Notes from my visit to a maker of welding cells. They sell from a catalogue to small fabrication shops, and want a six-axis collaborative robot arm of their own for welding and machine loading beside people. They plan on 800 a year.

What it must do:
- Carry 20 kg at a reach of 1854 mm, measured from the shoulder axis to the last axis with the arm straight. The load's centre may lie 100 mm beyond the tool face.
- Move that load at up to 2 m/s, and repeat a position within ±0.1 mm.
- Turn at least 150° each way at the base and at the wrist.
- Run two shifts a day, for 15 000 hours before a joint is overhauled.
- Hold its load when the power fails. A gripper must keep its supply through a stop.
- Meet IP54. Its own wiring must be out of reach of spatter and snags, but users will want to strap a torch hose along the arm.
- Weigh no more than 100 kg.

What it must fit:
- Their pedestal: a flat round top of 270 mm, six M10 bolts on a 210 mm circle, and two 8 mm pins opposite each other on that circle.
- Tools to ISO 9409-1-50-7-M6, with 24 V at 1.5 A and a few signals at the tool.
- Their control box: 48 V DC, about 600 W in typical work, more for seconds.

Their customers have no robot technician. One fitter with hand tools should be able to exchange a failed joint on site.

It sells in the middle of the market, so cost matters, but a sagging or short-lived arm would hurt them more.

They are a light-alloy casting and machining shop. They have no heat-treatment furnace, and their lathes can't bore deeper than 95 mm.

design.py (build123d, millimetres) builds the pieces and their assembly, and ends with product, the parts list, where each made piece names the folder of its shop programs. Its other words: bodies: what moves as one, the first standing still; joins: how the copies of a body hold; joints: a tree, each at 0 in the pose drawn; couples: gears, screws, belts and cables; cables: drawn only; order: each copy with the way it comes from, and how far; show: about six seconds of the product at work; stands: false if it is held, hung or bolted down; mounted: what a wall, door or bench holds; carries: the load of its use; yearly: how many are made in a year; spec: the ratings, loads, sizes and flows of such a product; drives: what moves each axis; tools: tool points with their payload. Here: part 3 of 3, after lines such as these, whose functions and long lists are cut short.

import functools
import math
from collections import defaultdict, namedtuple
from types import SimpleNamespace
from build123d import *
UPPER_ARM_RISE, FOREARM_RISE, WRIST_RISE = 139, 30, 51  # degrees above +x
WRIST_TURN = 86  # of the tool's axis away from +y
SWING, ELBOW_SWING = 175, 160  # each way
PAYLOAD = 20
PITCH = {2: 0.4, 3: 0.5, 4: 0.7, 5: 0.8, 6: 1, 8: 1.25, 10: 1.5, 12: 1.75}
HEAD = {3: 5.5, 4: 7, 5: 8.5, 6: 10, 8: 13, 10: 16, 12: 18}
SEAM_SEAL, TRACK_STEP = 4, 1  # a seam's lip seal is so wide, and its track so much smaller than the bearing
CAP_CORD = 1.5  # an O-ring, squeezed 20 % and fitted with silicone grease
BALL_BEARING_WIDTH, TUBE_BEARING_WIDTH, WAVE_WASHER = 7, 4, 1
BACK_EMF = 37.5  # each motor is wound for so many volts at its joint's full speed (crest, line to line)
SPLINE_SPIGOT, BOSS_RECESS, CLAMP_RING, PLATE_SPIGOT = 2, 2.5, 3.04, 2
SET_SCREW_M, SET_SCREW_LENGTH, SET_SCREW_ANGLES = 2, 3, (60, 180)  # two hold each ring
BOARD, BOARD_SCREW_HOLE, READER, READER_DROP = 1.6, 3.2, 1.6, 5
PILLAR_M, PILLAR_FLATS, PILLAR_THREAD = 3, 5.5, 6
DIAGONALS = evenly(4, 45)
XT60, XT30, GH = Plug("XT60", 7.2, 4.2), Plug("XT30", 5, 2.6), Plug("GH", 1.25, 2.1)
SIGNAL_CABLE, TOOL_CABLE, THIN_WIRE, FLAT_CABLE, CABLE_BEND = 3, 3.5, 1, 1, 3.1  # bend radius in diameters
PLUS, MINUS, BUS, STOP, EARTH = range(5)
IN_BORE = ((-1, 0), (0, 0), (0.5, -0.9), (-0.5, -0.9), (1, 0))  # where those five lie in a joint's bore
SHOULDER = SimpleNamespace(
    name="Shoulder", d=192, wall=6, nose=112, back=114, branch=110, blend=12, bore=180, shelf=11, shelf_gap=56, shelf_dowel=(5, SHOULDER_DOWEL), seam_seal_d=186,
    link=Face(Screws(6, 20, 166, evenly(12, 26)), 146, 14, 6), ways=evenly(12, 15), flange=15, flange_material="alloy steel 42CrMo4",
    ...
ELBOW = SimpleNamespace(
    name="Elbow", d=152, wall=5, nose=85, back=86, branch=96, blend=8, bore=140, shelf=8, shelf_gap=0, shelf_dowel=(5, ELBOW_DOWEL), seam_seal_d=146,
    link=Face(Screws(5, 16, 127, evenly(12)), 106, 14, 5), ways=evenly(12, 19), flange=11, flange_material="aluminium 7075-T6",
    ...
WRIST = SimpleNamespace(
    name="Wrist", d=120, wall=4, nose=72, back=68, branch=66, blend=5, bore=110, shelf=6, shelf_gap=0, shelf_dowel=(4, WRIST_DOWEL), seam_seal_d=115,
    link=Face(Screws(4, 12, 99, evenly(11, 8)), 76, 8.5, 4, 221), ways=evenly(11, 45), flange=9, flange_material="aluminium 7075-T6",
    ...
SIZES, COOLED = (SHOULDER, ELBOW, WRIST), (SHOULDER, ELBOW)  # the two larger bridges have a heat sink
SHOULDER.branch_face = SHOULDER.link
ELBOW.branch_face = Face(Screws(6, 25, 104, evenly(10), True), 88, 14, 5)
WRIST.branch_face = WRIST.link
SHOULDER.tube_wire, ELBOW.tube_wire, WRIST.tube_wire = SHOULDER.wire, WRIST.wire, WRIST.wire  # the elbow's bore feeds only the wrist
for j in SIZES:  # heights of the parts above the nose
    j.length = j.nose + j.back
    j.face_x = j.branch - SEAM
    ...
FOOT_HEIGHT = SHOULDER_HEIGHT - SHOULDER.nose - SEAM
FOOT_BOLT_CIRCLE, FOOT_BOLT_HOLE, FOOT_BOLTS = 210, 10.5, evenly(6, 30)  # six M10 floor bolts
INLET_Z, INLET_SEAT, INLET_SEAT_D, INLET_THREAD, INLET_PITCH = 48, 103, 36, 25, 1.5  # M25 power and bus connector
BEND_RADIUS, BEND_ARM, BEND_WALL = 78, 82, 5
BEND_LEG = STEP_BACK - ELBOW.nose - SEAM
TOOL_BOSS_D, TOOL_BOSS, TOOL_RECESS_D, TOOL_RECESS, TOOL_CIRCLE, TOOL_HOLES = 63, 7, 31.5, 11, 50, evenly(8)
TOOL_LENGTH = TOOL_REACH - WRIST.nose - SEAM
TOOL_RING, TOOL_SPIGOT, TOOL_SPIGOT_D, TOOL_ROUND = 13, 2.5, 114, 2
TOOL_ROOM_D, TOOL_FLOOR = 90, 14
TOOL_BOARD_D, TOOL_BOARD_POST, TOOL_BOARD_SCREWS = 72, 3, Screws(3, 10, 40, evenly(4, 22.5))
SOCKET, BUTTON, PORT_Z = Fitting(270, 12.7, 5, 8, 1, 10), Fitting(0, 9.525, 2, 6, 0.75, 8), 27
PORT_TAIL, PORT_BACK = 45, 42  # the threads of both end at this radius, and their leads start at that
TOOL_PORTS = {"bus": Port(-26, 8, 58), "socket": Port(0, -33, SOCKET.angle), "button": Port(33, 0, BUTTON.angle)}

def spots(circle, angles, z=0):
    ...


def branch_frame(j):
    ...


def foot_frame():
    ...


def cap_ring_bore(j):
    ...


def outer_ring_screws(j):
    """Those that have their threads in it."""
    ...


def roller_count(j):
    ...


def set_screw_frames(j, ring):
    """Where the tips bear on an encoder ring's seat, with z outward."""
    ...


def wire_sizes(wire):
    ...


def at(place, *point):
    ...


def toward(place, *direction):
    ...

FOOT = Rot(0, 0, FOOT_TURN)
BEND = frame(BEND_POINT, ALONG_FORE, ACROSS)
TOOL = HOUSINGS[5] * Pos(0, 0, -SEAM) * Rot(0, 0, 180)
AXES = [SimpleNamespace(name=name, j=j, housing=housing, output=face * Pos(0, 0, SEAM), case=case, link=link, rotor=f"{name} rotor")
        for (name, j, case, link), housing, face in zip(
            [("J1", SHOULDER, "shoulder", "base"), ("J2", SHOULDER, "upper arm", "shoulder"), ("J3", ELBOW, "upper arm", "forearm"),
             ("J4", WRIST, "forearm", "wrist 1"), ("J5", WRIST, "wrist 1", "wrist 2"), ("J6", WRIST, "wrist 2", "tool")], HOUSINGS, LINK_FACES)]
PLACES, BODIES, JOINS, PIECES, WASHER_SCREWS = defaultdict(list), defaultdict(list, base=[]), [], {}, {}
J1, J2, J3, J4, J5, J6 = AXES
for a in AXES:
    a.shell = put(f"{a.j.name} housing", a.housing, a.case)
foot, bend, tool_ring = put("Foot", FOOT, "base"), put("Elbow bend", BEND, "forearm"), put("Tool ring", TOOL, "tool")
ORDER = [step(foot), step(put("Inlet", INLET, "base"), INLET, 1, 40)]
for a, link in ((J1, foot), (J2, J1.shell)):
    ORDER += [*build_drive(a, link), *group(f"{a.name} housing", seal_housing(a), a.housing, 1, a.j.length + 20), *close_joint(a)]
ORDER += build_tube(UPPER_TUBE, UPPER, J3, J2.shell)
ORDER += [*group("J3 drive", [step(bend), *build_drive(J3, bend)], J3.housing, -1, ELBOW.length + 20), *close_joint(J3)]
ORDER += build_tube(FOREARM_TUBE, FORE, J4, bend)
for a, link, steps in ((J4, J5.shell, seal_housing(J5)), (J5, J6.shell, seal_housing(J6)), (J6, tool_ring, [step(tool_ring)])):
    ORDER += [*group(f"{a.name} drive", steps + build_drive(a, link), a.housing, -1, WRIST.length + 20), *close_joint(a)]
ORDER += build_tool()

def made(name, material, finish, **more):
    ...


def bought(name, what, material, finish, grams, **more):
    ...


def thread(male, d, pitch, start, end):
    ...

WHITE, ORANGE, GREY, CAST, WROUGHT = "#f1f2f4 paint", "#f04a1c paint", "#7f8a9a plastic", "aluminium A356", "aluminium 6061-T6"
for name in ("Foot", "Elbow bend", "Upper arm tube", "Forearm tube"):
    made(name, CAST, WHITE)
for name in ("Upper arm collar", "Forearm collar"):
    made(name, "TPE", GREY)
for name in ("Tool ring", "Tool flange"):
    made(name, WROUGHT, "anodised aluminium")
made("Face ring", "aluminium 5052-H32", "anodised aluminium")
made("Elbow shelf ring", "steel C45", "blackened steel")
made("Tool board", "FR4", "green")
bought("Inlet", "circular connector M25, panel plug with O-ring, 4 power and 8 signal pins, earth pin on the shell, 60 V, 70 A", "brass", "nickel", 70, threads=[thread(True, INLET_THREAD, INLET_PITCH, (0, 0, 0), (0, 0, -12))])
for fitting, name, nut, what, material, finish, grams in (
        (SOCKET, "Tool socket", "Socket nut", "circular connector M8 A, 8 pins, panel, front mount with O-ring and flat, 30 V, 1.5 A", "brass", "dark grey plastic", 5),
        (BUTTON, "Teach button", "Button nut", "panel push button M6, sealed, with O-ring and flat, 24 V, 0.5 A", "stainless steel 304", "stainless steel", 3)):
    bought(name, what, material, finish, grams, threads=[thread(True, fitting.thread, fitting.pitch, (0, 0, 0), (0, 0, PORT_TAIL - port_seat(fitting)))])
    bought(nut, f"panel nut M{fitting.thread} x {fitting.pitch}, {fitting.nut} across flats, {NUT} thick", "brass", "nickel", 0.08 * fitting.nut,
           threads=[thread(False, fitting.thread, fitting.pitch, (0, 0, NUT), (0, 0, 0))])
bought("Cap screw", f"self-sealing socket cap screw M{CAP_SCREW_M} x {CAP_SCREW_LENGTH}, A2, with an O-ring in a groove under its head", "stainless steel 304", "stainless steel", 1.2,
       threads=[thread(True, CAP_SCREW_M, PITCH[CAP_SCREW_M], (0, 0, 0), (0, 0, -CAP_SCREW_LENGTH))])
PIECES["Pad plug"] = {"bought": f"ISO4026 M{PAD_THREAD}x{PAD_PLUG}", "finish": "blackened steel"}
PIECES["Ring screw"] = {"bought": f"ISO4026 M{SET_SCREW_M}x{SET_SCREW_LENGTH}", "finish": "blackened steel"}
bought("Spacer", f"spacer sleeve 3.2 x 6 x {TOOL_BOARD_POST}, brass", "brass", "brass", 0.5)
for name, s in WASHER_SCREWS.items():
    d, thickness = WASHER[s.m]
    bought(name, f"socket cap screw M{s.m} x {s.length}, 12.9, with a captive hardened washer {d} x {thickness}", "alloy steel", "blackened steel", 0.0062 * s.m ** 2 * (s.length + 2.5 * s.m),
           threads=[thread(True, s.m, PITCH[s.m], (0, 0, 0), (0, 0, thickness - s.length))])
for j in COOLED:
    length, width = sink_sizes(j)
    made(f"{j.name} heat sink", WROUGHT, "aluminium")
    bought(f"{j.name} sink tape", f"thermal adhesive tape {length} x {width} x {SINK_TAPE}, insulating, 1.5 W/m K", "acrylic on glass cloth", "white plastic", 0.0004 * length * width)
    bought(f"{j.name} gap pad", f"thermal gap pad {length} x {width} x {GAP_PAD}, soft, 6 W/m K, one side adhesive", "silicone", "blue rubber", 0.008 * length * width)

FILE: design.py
for j in SIZES:
    n = j.name
    made(f"{n} housing", CAST, WHITE)
    made(f"{n} cap ring", WROUGHT, ORANGE)
    made(f"{n} cover", "aluminium 5052-H32", WHITE)
    made(f"{n} output flange", j.flange_material, "nickel" if "steel" in j.flange_material else "black anodised aluminium")
    made(f"{n} cable tube", "alloy steel 42CrMo4", "bright steel")
    made(f"{n} clamp ring", "steel C45", "blackened steel")
    made(f"{n} rotor shaft", "alloy steel 42CrMo4", "bright steel")
    made(f"{n} drive board", "FR4", "green")
    for piece in ("gear case", "motor housing", "brake plate"):
        made(f"{n} {piece}", WROUGHT, "aluminium")
    what = f"bolted crossed roller bearing {j.bearing_bore} x {j.bore} x {j.bearing_width}, sealed, with a centring spigot, outer ring drilled to order"
    rollers = 0.006 * roller_count(j) * j.roller ** 3
    bought(f"{n} output bearing inner ring", what, "bearing steel", "ground steel", 0.4 * (j.bearing_grams - rollers))
    bought(f"{n} output bearing rollers", what, "bearing steel", "bright steel", rollers)
    bought(f"{n} output bearing outer ring", what, "bearing steel", "ground steel", 0.6 * (j.bearing_grams - rollers),
           threads=[thread(False, s.m, PITCH[s.m], p, (*p[:2], j.bearing_z + 1)) for s in outer_ring_screws(j) for p in spots(s.circle, s.angles, j.case_z)])
    what = f"strain wave reducer, high-torque cup set {j.gear.size}, {j.ratio} to 1, {j.gear.rated} N m rated, {j.gear.average} average, {j.gear.peak} peak, wave generator and boss bored for a hollow shaft"
    what += ", rim notched to order" * j.wide_gear
    for piece, material, grams in zip(("circular spline", "flexspline", "wave generator"), ("cast iron", "alloy steel", "bearing steel"), j.gear_grams):
        bought(f"{n} {piece}", what, material, "grey steel" if material == "cast iron" else "bright steel", grams)
    what = f"frameless torque motor {j.stator_d} x {j.stack}, bore {j.rotor_bore}, {j.motor_torque} N m at {j.amps} A, {2.8 * j.motor_torque:.1f} N m peak, 48 V, wound for {BACK_EMF} V at {j.speed * j.ratio // 6} rpm"
    for piece, material, finish, grams in zip(("stator stack", "stator windings", "magnet ring"), ("laminated silicon steel", "copper, potted", "steel ring with neodymium magnets"),
                                              ("steel", "copper", "nickel"), j.motor_grams):
        bought(f"{n} {piece}", what, material, finish, grams)
    for piece, sizes, grams in (("rotor bearing", (j.shaft_d, j.ball_d, BALL_BEARING_WIDTH), j.ball_grams), ("tube bearing", (j.tube_seat, j.tube_bearing_d, TUBE_BEARING_WIDTH), 0.27 * j.tube_seat)):
        for ring, share in (("inner", 0.4), ("outer", 0.6)):
            bought(f"{n} {piece} {ring} ring", "thin section bearing {} x {} x {}, radial, sealed, clearance C3".format(*sizes), "bearing steel", "ground steel", share * grams)
    what = f"spring-applied brake {j.brake_torque} N m, 48 V to lift and 32 V to hold, hollow shaft, bore {j.brake_seat}, {j.brake_d} x {j.brake}"
    bought(f"{n} brake body", what, "steel", "zinc steel", 0.9 * j.brake_grams)
    bought(f"{n} brake disc", what, "steel", "dark grey steel", 0.1 * j.brake_grams)
    what = f"dual magnetic encoder, rings of bore {j.ring_seat} and {j.tube_ring_seat} H6 for set screws, with reader on pinned legs, absolute 19 bit, 5 V"
    for ring, (bore, wall, _) in j.ring_screws.items():
        bought(f"{n} {ring} encoder ring", what, "steel", "blackened steel", (1.1 if ring == "motor" else 0.7) * bore,
               threads=[thread(False, SET_SCREW_M, PITCH[SET_SCREW_M], at(tip, 0, 0, wall), at(tip, 0, 0, 0)) for tip in set_screw_frames(j, ring)])
    bought(f"{n} encoder reader", what, "glass-epoxy board", "dark blue plastic", 0.16 * j.pillar_circle)
    bought(f"{n} shaft seal", f"rotary shaft seal {j.shaft_d} x {j.seal_d} x {j.seal_width}, type A, nbr", "rubber", "black rubber", 0.4 * j.seal_d)
    bought(f"{n} wave washer", f"wave spring washer for bearing, {j.ball_d - 0.4} x {j.ball_d - 5} x 0.4, 75 N", "spring steel", "blackened steel", 1.2)
    bought(f"{n} pillar", f"male-female hexagon standoff M{PILLAR_M} x {j.pillar} + {PILLAR_THREAD}, {PILLAR_FLATS} across flats, brass", "brass", "brass", 0.223 * j.pillar,
           threads=[thread(True, PILLAR_M, PITCH[PILLAR_M], (0, 0, -0.75), (0, 0, -PILLAR_THREAD)),
                    thread(False, PILLAR_M, PITCH[PILLAR_M], (0, 0, j.pillar), (0, 0, j.pillar - PILLAR_THREAD))])
    bought(f"{n} grommet", f"slit rubber strain-relief grommet for a {j.board_hole} mm hole in a {BOARD} mm panel, five wires", "rubber", "black rubber", 0.06 * j.board_hole)
    bought(f"{n} lead bush", f"slit silicone cable bush for a {j.lead_hole} mm hole, {j.plate - PLATE_SPIGOT:g} long", "silicone", "red rubber", 0.018 * j.lead_hole)
    bought(f"{n} tube seal", f"rotary shaft seal {j.tube_seat} x {j.tube_bearing_d} x {j.tube_seal}, thin section, nbr", "rubber", "black rubber", 0.05 * j.tube_bearing_d)
    bought(f"{n} seam ring", f"rotary shaft seal {j.track} x {j.seam_seal_d} x {SEAM_SEAL}, thin section, low-friction lip, nbr", "rubber", "black rubber", 0.06 * j.seam_seal_d)
    PIECES[f"{n} cap seal"] = {"bought": f"ORING {cap_ring_bore(j):g}x{CAP_CORD}"}

# Each range is the controller's, about the middle of its travel: upper arm upright, forearm and first wrist in line, tool along +y
MIDDLES = (0, UPPER_ARM_RISE - 90, FOREARM_RISE - UPPER_ARM_RISE, WRIST_RISE - FOREARM_RISE, WRIST_TURN, 0)
# Rated is what the motors give all day: 840 N m at J1 and J2 (their gear bears 1057 on average, and 1404 at its peak), 347 at J3 and 70 in the wrist (gears rated 382 and 82).
# With the payload at full stretch, its centre 100 beyond the flange, J2 holds 800 N m and J3 300; their brakes hold 1920 and 640.
# The controller limits the tool to 2 m/s, which at full stretch is 58 deg/s of J2; 120 deg/s is for the folded arm.
# The shoulder's gear is rated 688 N m for 10 000 h at 2000 rpm. With 800 N m all the time it lasts 10 900 h at that tool speed, and 20 000 h at a mean 31 deg/s.
# So the controller holds the mean speed under full load to 42 deg/s at J2 and 100 deg/s at J3, for 15 000 h.
# A stop while the payload is lowered at 2 m/s and full stretch (arm and rotor, 240 kg m2) takes 7 deg and 0.25 m by the motor, or 0.3 m by the brake alone with its 30 ms delay.
JOINTS, COUPLES, DRIVES = [], [], []
for a, middle in zip(AXES, MIDDLES):
    way = 1 if a in (J1, J2, J3) else -1  # each axis points outward along the arm, or along +y
    origin, axis, swing = at(a.housing, 0, 0, a.j.nose), toward(a.housing, 0, 0, way), ELBOW_SWING if a is J3 else SWING
    on, moves = (a.link, a.case) if a in (J1, J2) else (a.case, a.link)
    JOINTS += [{"name": a.name, "type": "hinge", "on": on, "moves": moves, "at": origin, "axis": axis, "range": [middle - swing, middle + swing]},
               {"name": a.rotor, "type": "hinge", "on": a.case, "moves": a.rotor, "at": origin, "axis": axis}]
    COUPLES.append({"follows": a.rotor, "drive": a.name, "ratio": a.j.ratio * (1 if moves == a.case else -1), "between": [a.wave, a.cup], "unit": True})
    DRIVES.append({"joint": a.name, "by": [a.stator[0], a.magnets], "rated": a.j.rated, "peak": a.j.peak, "speed": a.j.speed, "brake": True})


# ---------------------------------------------------------------- harness
PAIR = ((-0.5, "brown"), (0.5, "grey"))  # two wires on neighbouring pins
SIGNAL_PINS = {BUS: -2.5, STOP: 2.5}  # the two signal cables share a plug, so many pins from its middle: the bus on pins 1 to 5, the stop channels on 6 to 9
POLES = {XT60: ("red", "black"), XT30: ("black", "red")}  # from right to left, as each plug is marked: in the wrist, plus and minus lie in each other's places
CROSSING = 2  # a wire that crosses another stands out by so many lays
COIL_LEAD, COIL_START, COIL_STEP, COIL_LAYER = 10, 24.5, 1, 3.5  # their slack lies in a flat coil: the lead into it, its least radius, its growth each quarter turn, and from one coil to the next


def point(place, *xyz):
    return (place * Pos(*xyz)).position


def cable(d, colour, corners):
    """A cable along (body, point) corners, each rounded to the least bend radius, or to a radius of its own that follows the point."""
    legs = [(q[1] - p[1]).normalized() for p, q in zip(corners, corners[1:])]
    through = [(*corners[0], legs[0])]
    for (body, p, *radius), before, after in zip(corners[1:], legs, legs[1:]):
        reach = max([CABLE_BEND * d, *radius]) * math.tan(math.radians(before.get_angle(after)) / 2)
        through += [(body, p - before * reach, before), (body, p + after * reach, after)] if reach > 1.5 else [(body, p, (before + after).normalized())]
    through.append((*corners[-1], legs[-1]))
    through = [station for station, last in zip(through, [None, *through]) if last is None or (station[1] - last[1]).length > 0.3]
    return {"d": d, "finish": f"{colour} silicone", "through": [[body, [round(v, 2) for v in p], [round(v, 4) for v in way]] for body, p, way in through]}

def pin(a, port, plug, offset=0):
    """Where a wire enters a connector of a drive board."""
    x, y, facing = a.j.ports[port]
    return a.case, point(a.housing * Location((x, y, a.j.board_z + BOARD + plug.height), (0, 0, facing)), 0, offset * plug.pitch, 0)


def inside(a, *corners):
    return [(a.case, point(a.housing, *corner)) for corner in corners]


def lug(place, screws, angle, z, wire, aim):
    """Where an earth wire that runs toward aim leaves its ring lug, under a screw's head."""
    head = Vector(spots(screws.circle, (angle,), z + wire / 2 + 1.5)[0])
    return place * Pos(head + Vector(aim[0] - head.X, aim[1] - head.Y).normalized() * HEAD[screws.m] / 2)


def in_mouth(j, k):
    """Where wire k crosses the face of a link, from the joint's axis."""
    return -j.lay * IN_BORE[k][1], j.lay * IN_BORE[k][0]


def coil(place, body, j, k, depth, quarters=5):
    """The corners of a signal cable's coil, from outside in, and on up into the bore of the joint that stands on that place. It winds and unwinds like a clock spring."""
    (x, y), z = in_mouth(j, k), -depth - COIL_LAYER * (k == BUS)
    radii = [x + COIL_START + COIL_STEP * n for n in range(quarters + 1)]
    corners = [(body, point(place, x, y, z + COIL_LEAD + 4)), (body, point(place, x, y, z)), (body, point(place, x + COIL_LEAD, y - COIL_LEAD, z)), (body, point(place, radii[0], y - COIL_LEAD, z))]
    corners += [(body, point(place * Rot(0, 0, 90 * n), radii[n], radii[n + 1], z), radii[n] - 2) for n in range(quarters)]
    return corners[::-1], radii[-1], z


# Each of these gives the corners of wire k from its connector or lug to where the five run side by side
def down_tube(a, k):
    j, top = a.j, a.j.board_z + BOARD
    x, y = (j.lay * v for v in IN_BORE[k])
    if k == EARTH:
        start = a.case, lug(a.housing, j.board_screws, DIAGONALS[3], top, j.tube_wire, (x, y)).position
    else:
        start = pin(a, "tube bus", GH, SIGNAL_PINS[k]) if k in SIGNAL_PINS else pin(a, "tube power", j.power_plug, k - 0.5)
    return [start, *inside(a, (x, y, top + 2 * wire_sizes(j.tube_wire)[k] + 1.5), (x, y, top - 3 * j.wire - 4)), (a.link, point(a.housing, x, y, 0.3 * top))]


def out_of_branch(a, k, side=1, coiled=False):
    """side: the signal cables leave the branch under (1) or over (-1) the other three; coiled: a joint stands on it."""
    j, y, top = a.j, (k - 1.5) * a.j.lay, a.j.board_z + BOARD
    down, across = in_mouth(j, k)
    z = j.way_z - side * down
    across *= -1 if k in SIGNAL_PINS else 1  # they stay in the order of their pins
    leave = inside(a, (j.riser, y, z), (j.face_x - 3, across, z), (j.face_x + 4, across, z))
    if k == EARTH:
        start = lug(a.housing, j.plate_screws, j.plate_screws.angles[0], j.brake_z, j.wire, (j.riser, y)).position
        return [(a.case, start), *inside(a, (j.riser, y, j.brake_z + j.wire / 2 + 1.5)), *leave]
    start = pin(a, "branch bus", GH, SIGNAL_PINS[k]) if k in SIGNAL_PINS else pin(a, "branch power", j.power_plug, k - 0.5)
    rise = [start, *inside(a, (j.riser, y, top + j.power_plug.height + 1.5))]
    if coiled and k in SIGNAL_PINS:
        corners, radius, depth = coil(a.housing * branch_frame(j), a.case, j, k, j.coil_depth)
        return [*rise, *inside(a, (j.riser, y, top - (11 if k == STOP else 15)), (j.face_x + depth, radius, j.nose + 22)), *corners]
    return [*rise, *leave]


def from_inlet(k):
    x, y = in_mouth(SHOULDER, k)
    run = lambda place, *corners: [("base", point(place, *corner)) for corner in corners]
    if k in SIGNAL_PINS:
        corners, radius, z = coil(FOOT * foot_frame(), "base", SHOULDER, k, FOOT_HEIGHT - INLET_Z - 24, 7)
        return [*run(FOOT, (INLET_SEAT - 12, y, INLET_Z + x), (INLET_SEAT - 30, y, INLET_Z + x), (15, -radius, FOOT_HEIGHT + z)), *corners]
    return run(FOOT, (INLET_SEAT - 12, y, INLET_Z), (x, y, INLET_Z), (x, y, FOOT_HEIGHT - 20))


def round_bend(k):
    x, y = in_mouth(ELBOW, k)
    return [("forearm", point(BEND, *corner)) for corner in ((x, y, BEND_LEG - 20), (x, y, x), (BEND_ARM, y, x))]


def from_tool_board(k):
    """Only the bus cable and earth go on to the tool."""
    top, place = TOOL_FLOOR - TOOL_LENGTH + TOOL_BOARD_POST + BOARD, TOOL * Rot(0, 0, 225)
    x, y = in_mouth(WRIST, k)
    if k == BUS:
        (_, last, radius), *corners = coil(place, "tool", WRIST, k, TOOL_RING + 1 - COIL_LAYER, 7)[0]
        drop = Vector(toward(TOOL, 0, 0, top + GH.height + TOOL_RING + 1))
        return [("tool", point(TOOL, *TOOL_PORTS["bus"][:2], top + GH.height)), ("tool", last + drop, radius - 6), *corners]
    start = lug(TOOL, TOOL_BOARD_SCREWS, TOOL_BOARD_SCREWS.angles[3], top, WRIST.wire, (0, 0)).position
    return [("tool", start)] * (k == EARTH) + [("tool", point(place, x, y, z)) for z in (top + 6, -3)]


def trunk(wire, *runs, only=range(5), plug=XT60, crossed=False):
    """Plus, minus, bus, stop and earth along those runs, from that plug. Between two runs the five are laid into a twist.
    crossed: in the last twist the bus passes round the stop cable, and plus over minus, to meet their pins."""
    wires = [list(runs[0](k)) for k in range(5)]
    for run in runs[1:]:
        (body, start), end = wires[MINUS][-1], run(MINUS)[0][1]
        way = (end - start).normalized()
        square = lambda v: v - way * v.dot(way)
        axis, first, last = Axis((0, 0, 0), way), [w[-1][1] - start for w in wires], [square(run(k)[0][1] - end) for k in range(5)]
        twist, half = first[PLUS].get_signed_angle(last[PLUS], way), len(wires[PLUS]) + 1
        for k in range(5):
            spread = CROSSING if crossed and k == BUS and run is runs[-1] else 1
            offset = lambda f: (first[k] * (1 - f) + last[k].rotate(axis, -twist) * f).rotate(axis, twist * f) * spread
            wires[k] += [(body, start + (end - start) * f + offset(f)) for f in (0.25, 0.5, 0.75)] + run(k)
    if crossed:
        plus, minus, stop = (wires[k][half][1] for k in (PLUS, MINUS, STOP))
        under = (plus + minus) / 2
        wires[PLUS][half:], wires[MINUS][half:] = [(body, under + (minus - stop) * CROSSING), *wires[MINUS][half + 1:]], [(body, under), *wires[PLUS][half + 1:]]
    return [cable(wire_sizes(wire)[k], (*POLES[plug], "violet", "yellow", "green")[k], wires[k]) for k in only]


def joint_leads(a):
    """Three phases, the brake's pair and the encoder's flat cable."""
    j, top = a.j, a.j.board_z + BOARD
    x, over, reader = -j.lead_circle / 2, top + j.motor_plug.height + 1, j.reader_z + READER + 1.5
    phases = [cable(j.lead, colour, [*inside(a, (x, k * j.lead_lay, j.plate_z - 1), (x, k * j.lead_lay, j.brake_z + 5), (-j.riser, k * j.lead_lay, j.reader_z - 9),
                                             (-j.riser, k * j.lead_lay, over)), pin(a, "motor", j.motor_plug, -k)])
              for k, colour in zip((-1, 0, 1), ("yellow", "orange", "blue"))]
    coil, brake = j.brake_z + j.brake - 4, []
    for k, colour in PAIR:
        y = 2.4 * j.lead_lay + 1.2 * k * GH.pitch
        corners = inside(a, (-math.sqrt(j.brake_d ** 2 / 4 - y ** 2), y, coil), (-j.riser, y, coil), (-j.riser, y, top + GH.height + 1.5))
        brake.append(cable(THIN_WIRE, colour, [*corners, pin(a, "brake", GH, -k)]))
    edge = -j.board_d / 2 - 1.5
    encoder = cable(FLAT_CABLE, "white", [*inside(a, (0, -j.ring_seat / 2 - 9.25, reader), (0, edge, reader), (0, edge, top + GH.height + 1.5)), pin(a, "encoder", GH)])
    return [*phases, *brake, encoder]


def tool_lead(d, colour, port, offset=0):
    x, y, facing = TOOL_PORTS[port]
    return cable(d, colour, [("tool", point(TOOL * Rot(0, 0, facing), r, offset * GH.pitch, -PORT_Z)) for r in (PORT_BACK, math.hypot(x, y))])


tube_of, branch_of = (lambda a: functools.partial(down_tube, a)), (lambda a, **how: functools.partial(out_of_branch, a, **how))
into = lambda run: lambda k: run(k)[::-1]
CABLES = [*trunk(SHOULDER.wire, tube_of(J1), into(from_inlet)), *trunk(SHOULDER.wire, tube_of(J2), into(branch_of(J1, coiled=True))),
          *trunk(ELBOW.wire, branch_of(J2, side=-1), into(branch_of(J3))), *trunk(ELBOW.tube_wire, tube_of(J3), round_bend, into(branch_of(J4)), crossed=True),
          *trunk(WRIST.wire, tube_of(J4), into(branch_of(J5, coiled=True)), plug=XT30), *trunk(WRIST.wire, tube_of(J5), into(branch_of(J6, coiled=True)), plug=XT30),
          *trunk(WRIST.wire, tube_of(J6), into(from_tool_board), only=(BUS, EARTH)),
          *(lead for a in AXES for lead in joint_leads(a)), tool_lead(TOOL_CABLE, "grey", "socket"), *(tool_lead(THIN_WIRE, colour, "button", k) for k, colour in PAIR)]

WELD_PATH = [((4, 71, 4, -16, -32, 106), 1.3), ((0, 77, 10, -30, -32, 101), 0.4), ((-4, 74, 29, -73, -24, 42), 0.7), ((-22, 73, 36, -85, 6, -20), 0.7),
             ((-33, 72, 24, -49, 24, -82), 0.7), ((-29, 77, 4, -12, 18, -133), 0.7), ((-32, 73, -3, 1, 17, -136), 0.4), ((0, 0, 0, 0, 0, 0), 1.4)]

product = {
    "name": "Six-axis collaborative robot arm, 20 kg, 1854 mm",
    "yearly": 800,
    "pieces": PIECES,
    "bodies": dict(BODIES),
    "joins": JOINS,
    "joints": JOINTS,
    "couples": COUPLES,
    "drives": DRIVES,
    "tools": [{"on": "Tool flange-1", "at": at(TOOL, 0, 0, -TOOL_LENGTH), "payload_kg": PAYLOAD}],
    # Rails, all from the control box's 48 V supply at the inlet, with one return (black):
    #   motors (red): behind two contactors and a 35 A slow fuse, with the braking resistor on the arm's side of them; 13 A typical, 24 A to lift the payload at 2 m/s, 60 A for seconds;
    #     6 mm2 to J2 and 4 mm2 to J3 on XT60 plugs. A 20 A fuse on J3's board guards the wrist's 1.5 mm2 and XT30 plugs (the controller holds the wrist to 15 A).
    #   held (two cores of the violet cable, beside the CAN pair and its ground): always on, 2 A fuse, 1.15 A. On each drive board it gives 12 V, 5 V for the encoder and 3.3 V for the controller;
    #     on the tool board, behind a 1.25 A fuse, 24 V, 1.5 A for the tool and 3.3 V. A gripper so keeps its load through a stop, and can be opened after it.
    #   stop channel A (two cores of the yellow cable): behind its own safety contact and a 2.5 A fuse; 1.9 A while the brakes lift, then lowered to 32 V. It feeds the brakes and enables the gate drivers.
    #   stop channel B (one core of it, between two grounded ones): behind its own safety contact and a 0.25 A fuse, 2 mA. It switches the gate drivers' 12 V and enables each brake's switch.
    #   Either channel alone takes the torque off and closes all six brakes, and no motor can feed one. The box drops each in turn for 0.1 ms every second, and reads its own line back:
    #     a channel that a short keeps up is found at once, and stops the arm. Each board also reports both channels at every stop.
    # Violet and yellow are unscreened robot cable for 360 deg/m of twist; 490 or more of each lies free at every joint, coiled where the link is short.
    # Green: earth, from the inlet's shell in the foot to each drive's frame and the tool flange, by ring lugs.
    # Motors: a bridge of six MOSFETs on the joint's own board, by the yellow, orange and blue leads. Rated and peak torque take 55 and 82 A rms at J1 and J2 (plugs for 55 and 110 A),
    #   23 and 39 A at J3 (30 and 60 A), 7 and 14 A in the wrist (15 and 30 A); at full speed they ask about 41 and 44 V of the 45 that a bridge gives.
    #   The shoulder's bridge loses 23 W at rated torque, through heat sink, cover and cap ring (1.7 K/W) to the housing.
    # Brakes: 0.57 A at most, from channel A through a low-side MOSFET on that board, by the brown and grey pair. Encoders: its SPI port, by the white flat cable.
    # Tool socket: inputs and outputs of the tool board, by the grey cable; its two analogue pins can be set to carry RS-485 instead. Teach button: an input of it, by a brown and grey pair.
    # The stop button at the control box makes the drives ramp down. At standstill, and after 0.4 s at the latest, its safety relay opens the motor rail and both channels (stop category 1).
    # To free a person, a key that is held there feeds both channels with the motor rail dead, and one chosen brake opens, its motor shorted to damp the joint.
    "cables": CABLES,
    "order": ORDER,
    "stands": False,
    "mounted": [foot],
    "show": [{"move": {a.name: angle for a, angle in zip(AXES, angles)}, "seconds": seconds} for angles, seconds in WELD_PATH],
    "carries": [{"on": ["Tool flange-1"], "newtons": 10 * PAYLOAD}],
    "spec": {"grams": 85000, "volts": 48, "watts": 600, "ip": 54, "mates": [["Tool flange-1", f"PCD {TOOL_CIRCLE}"], [foot, f"PCD {FOOT_BOLT_CIRCLE}"]]},
}
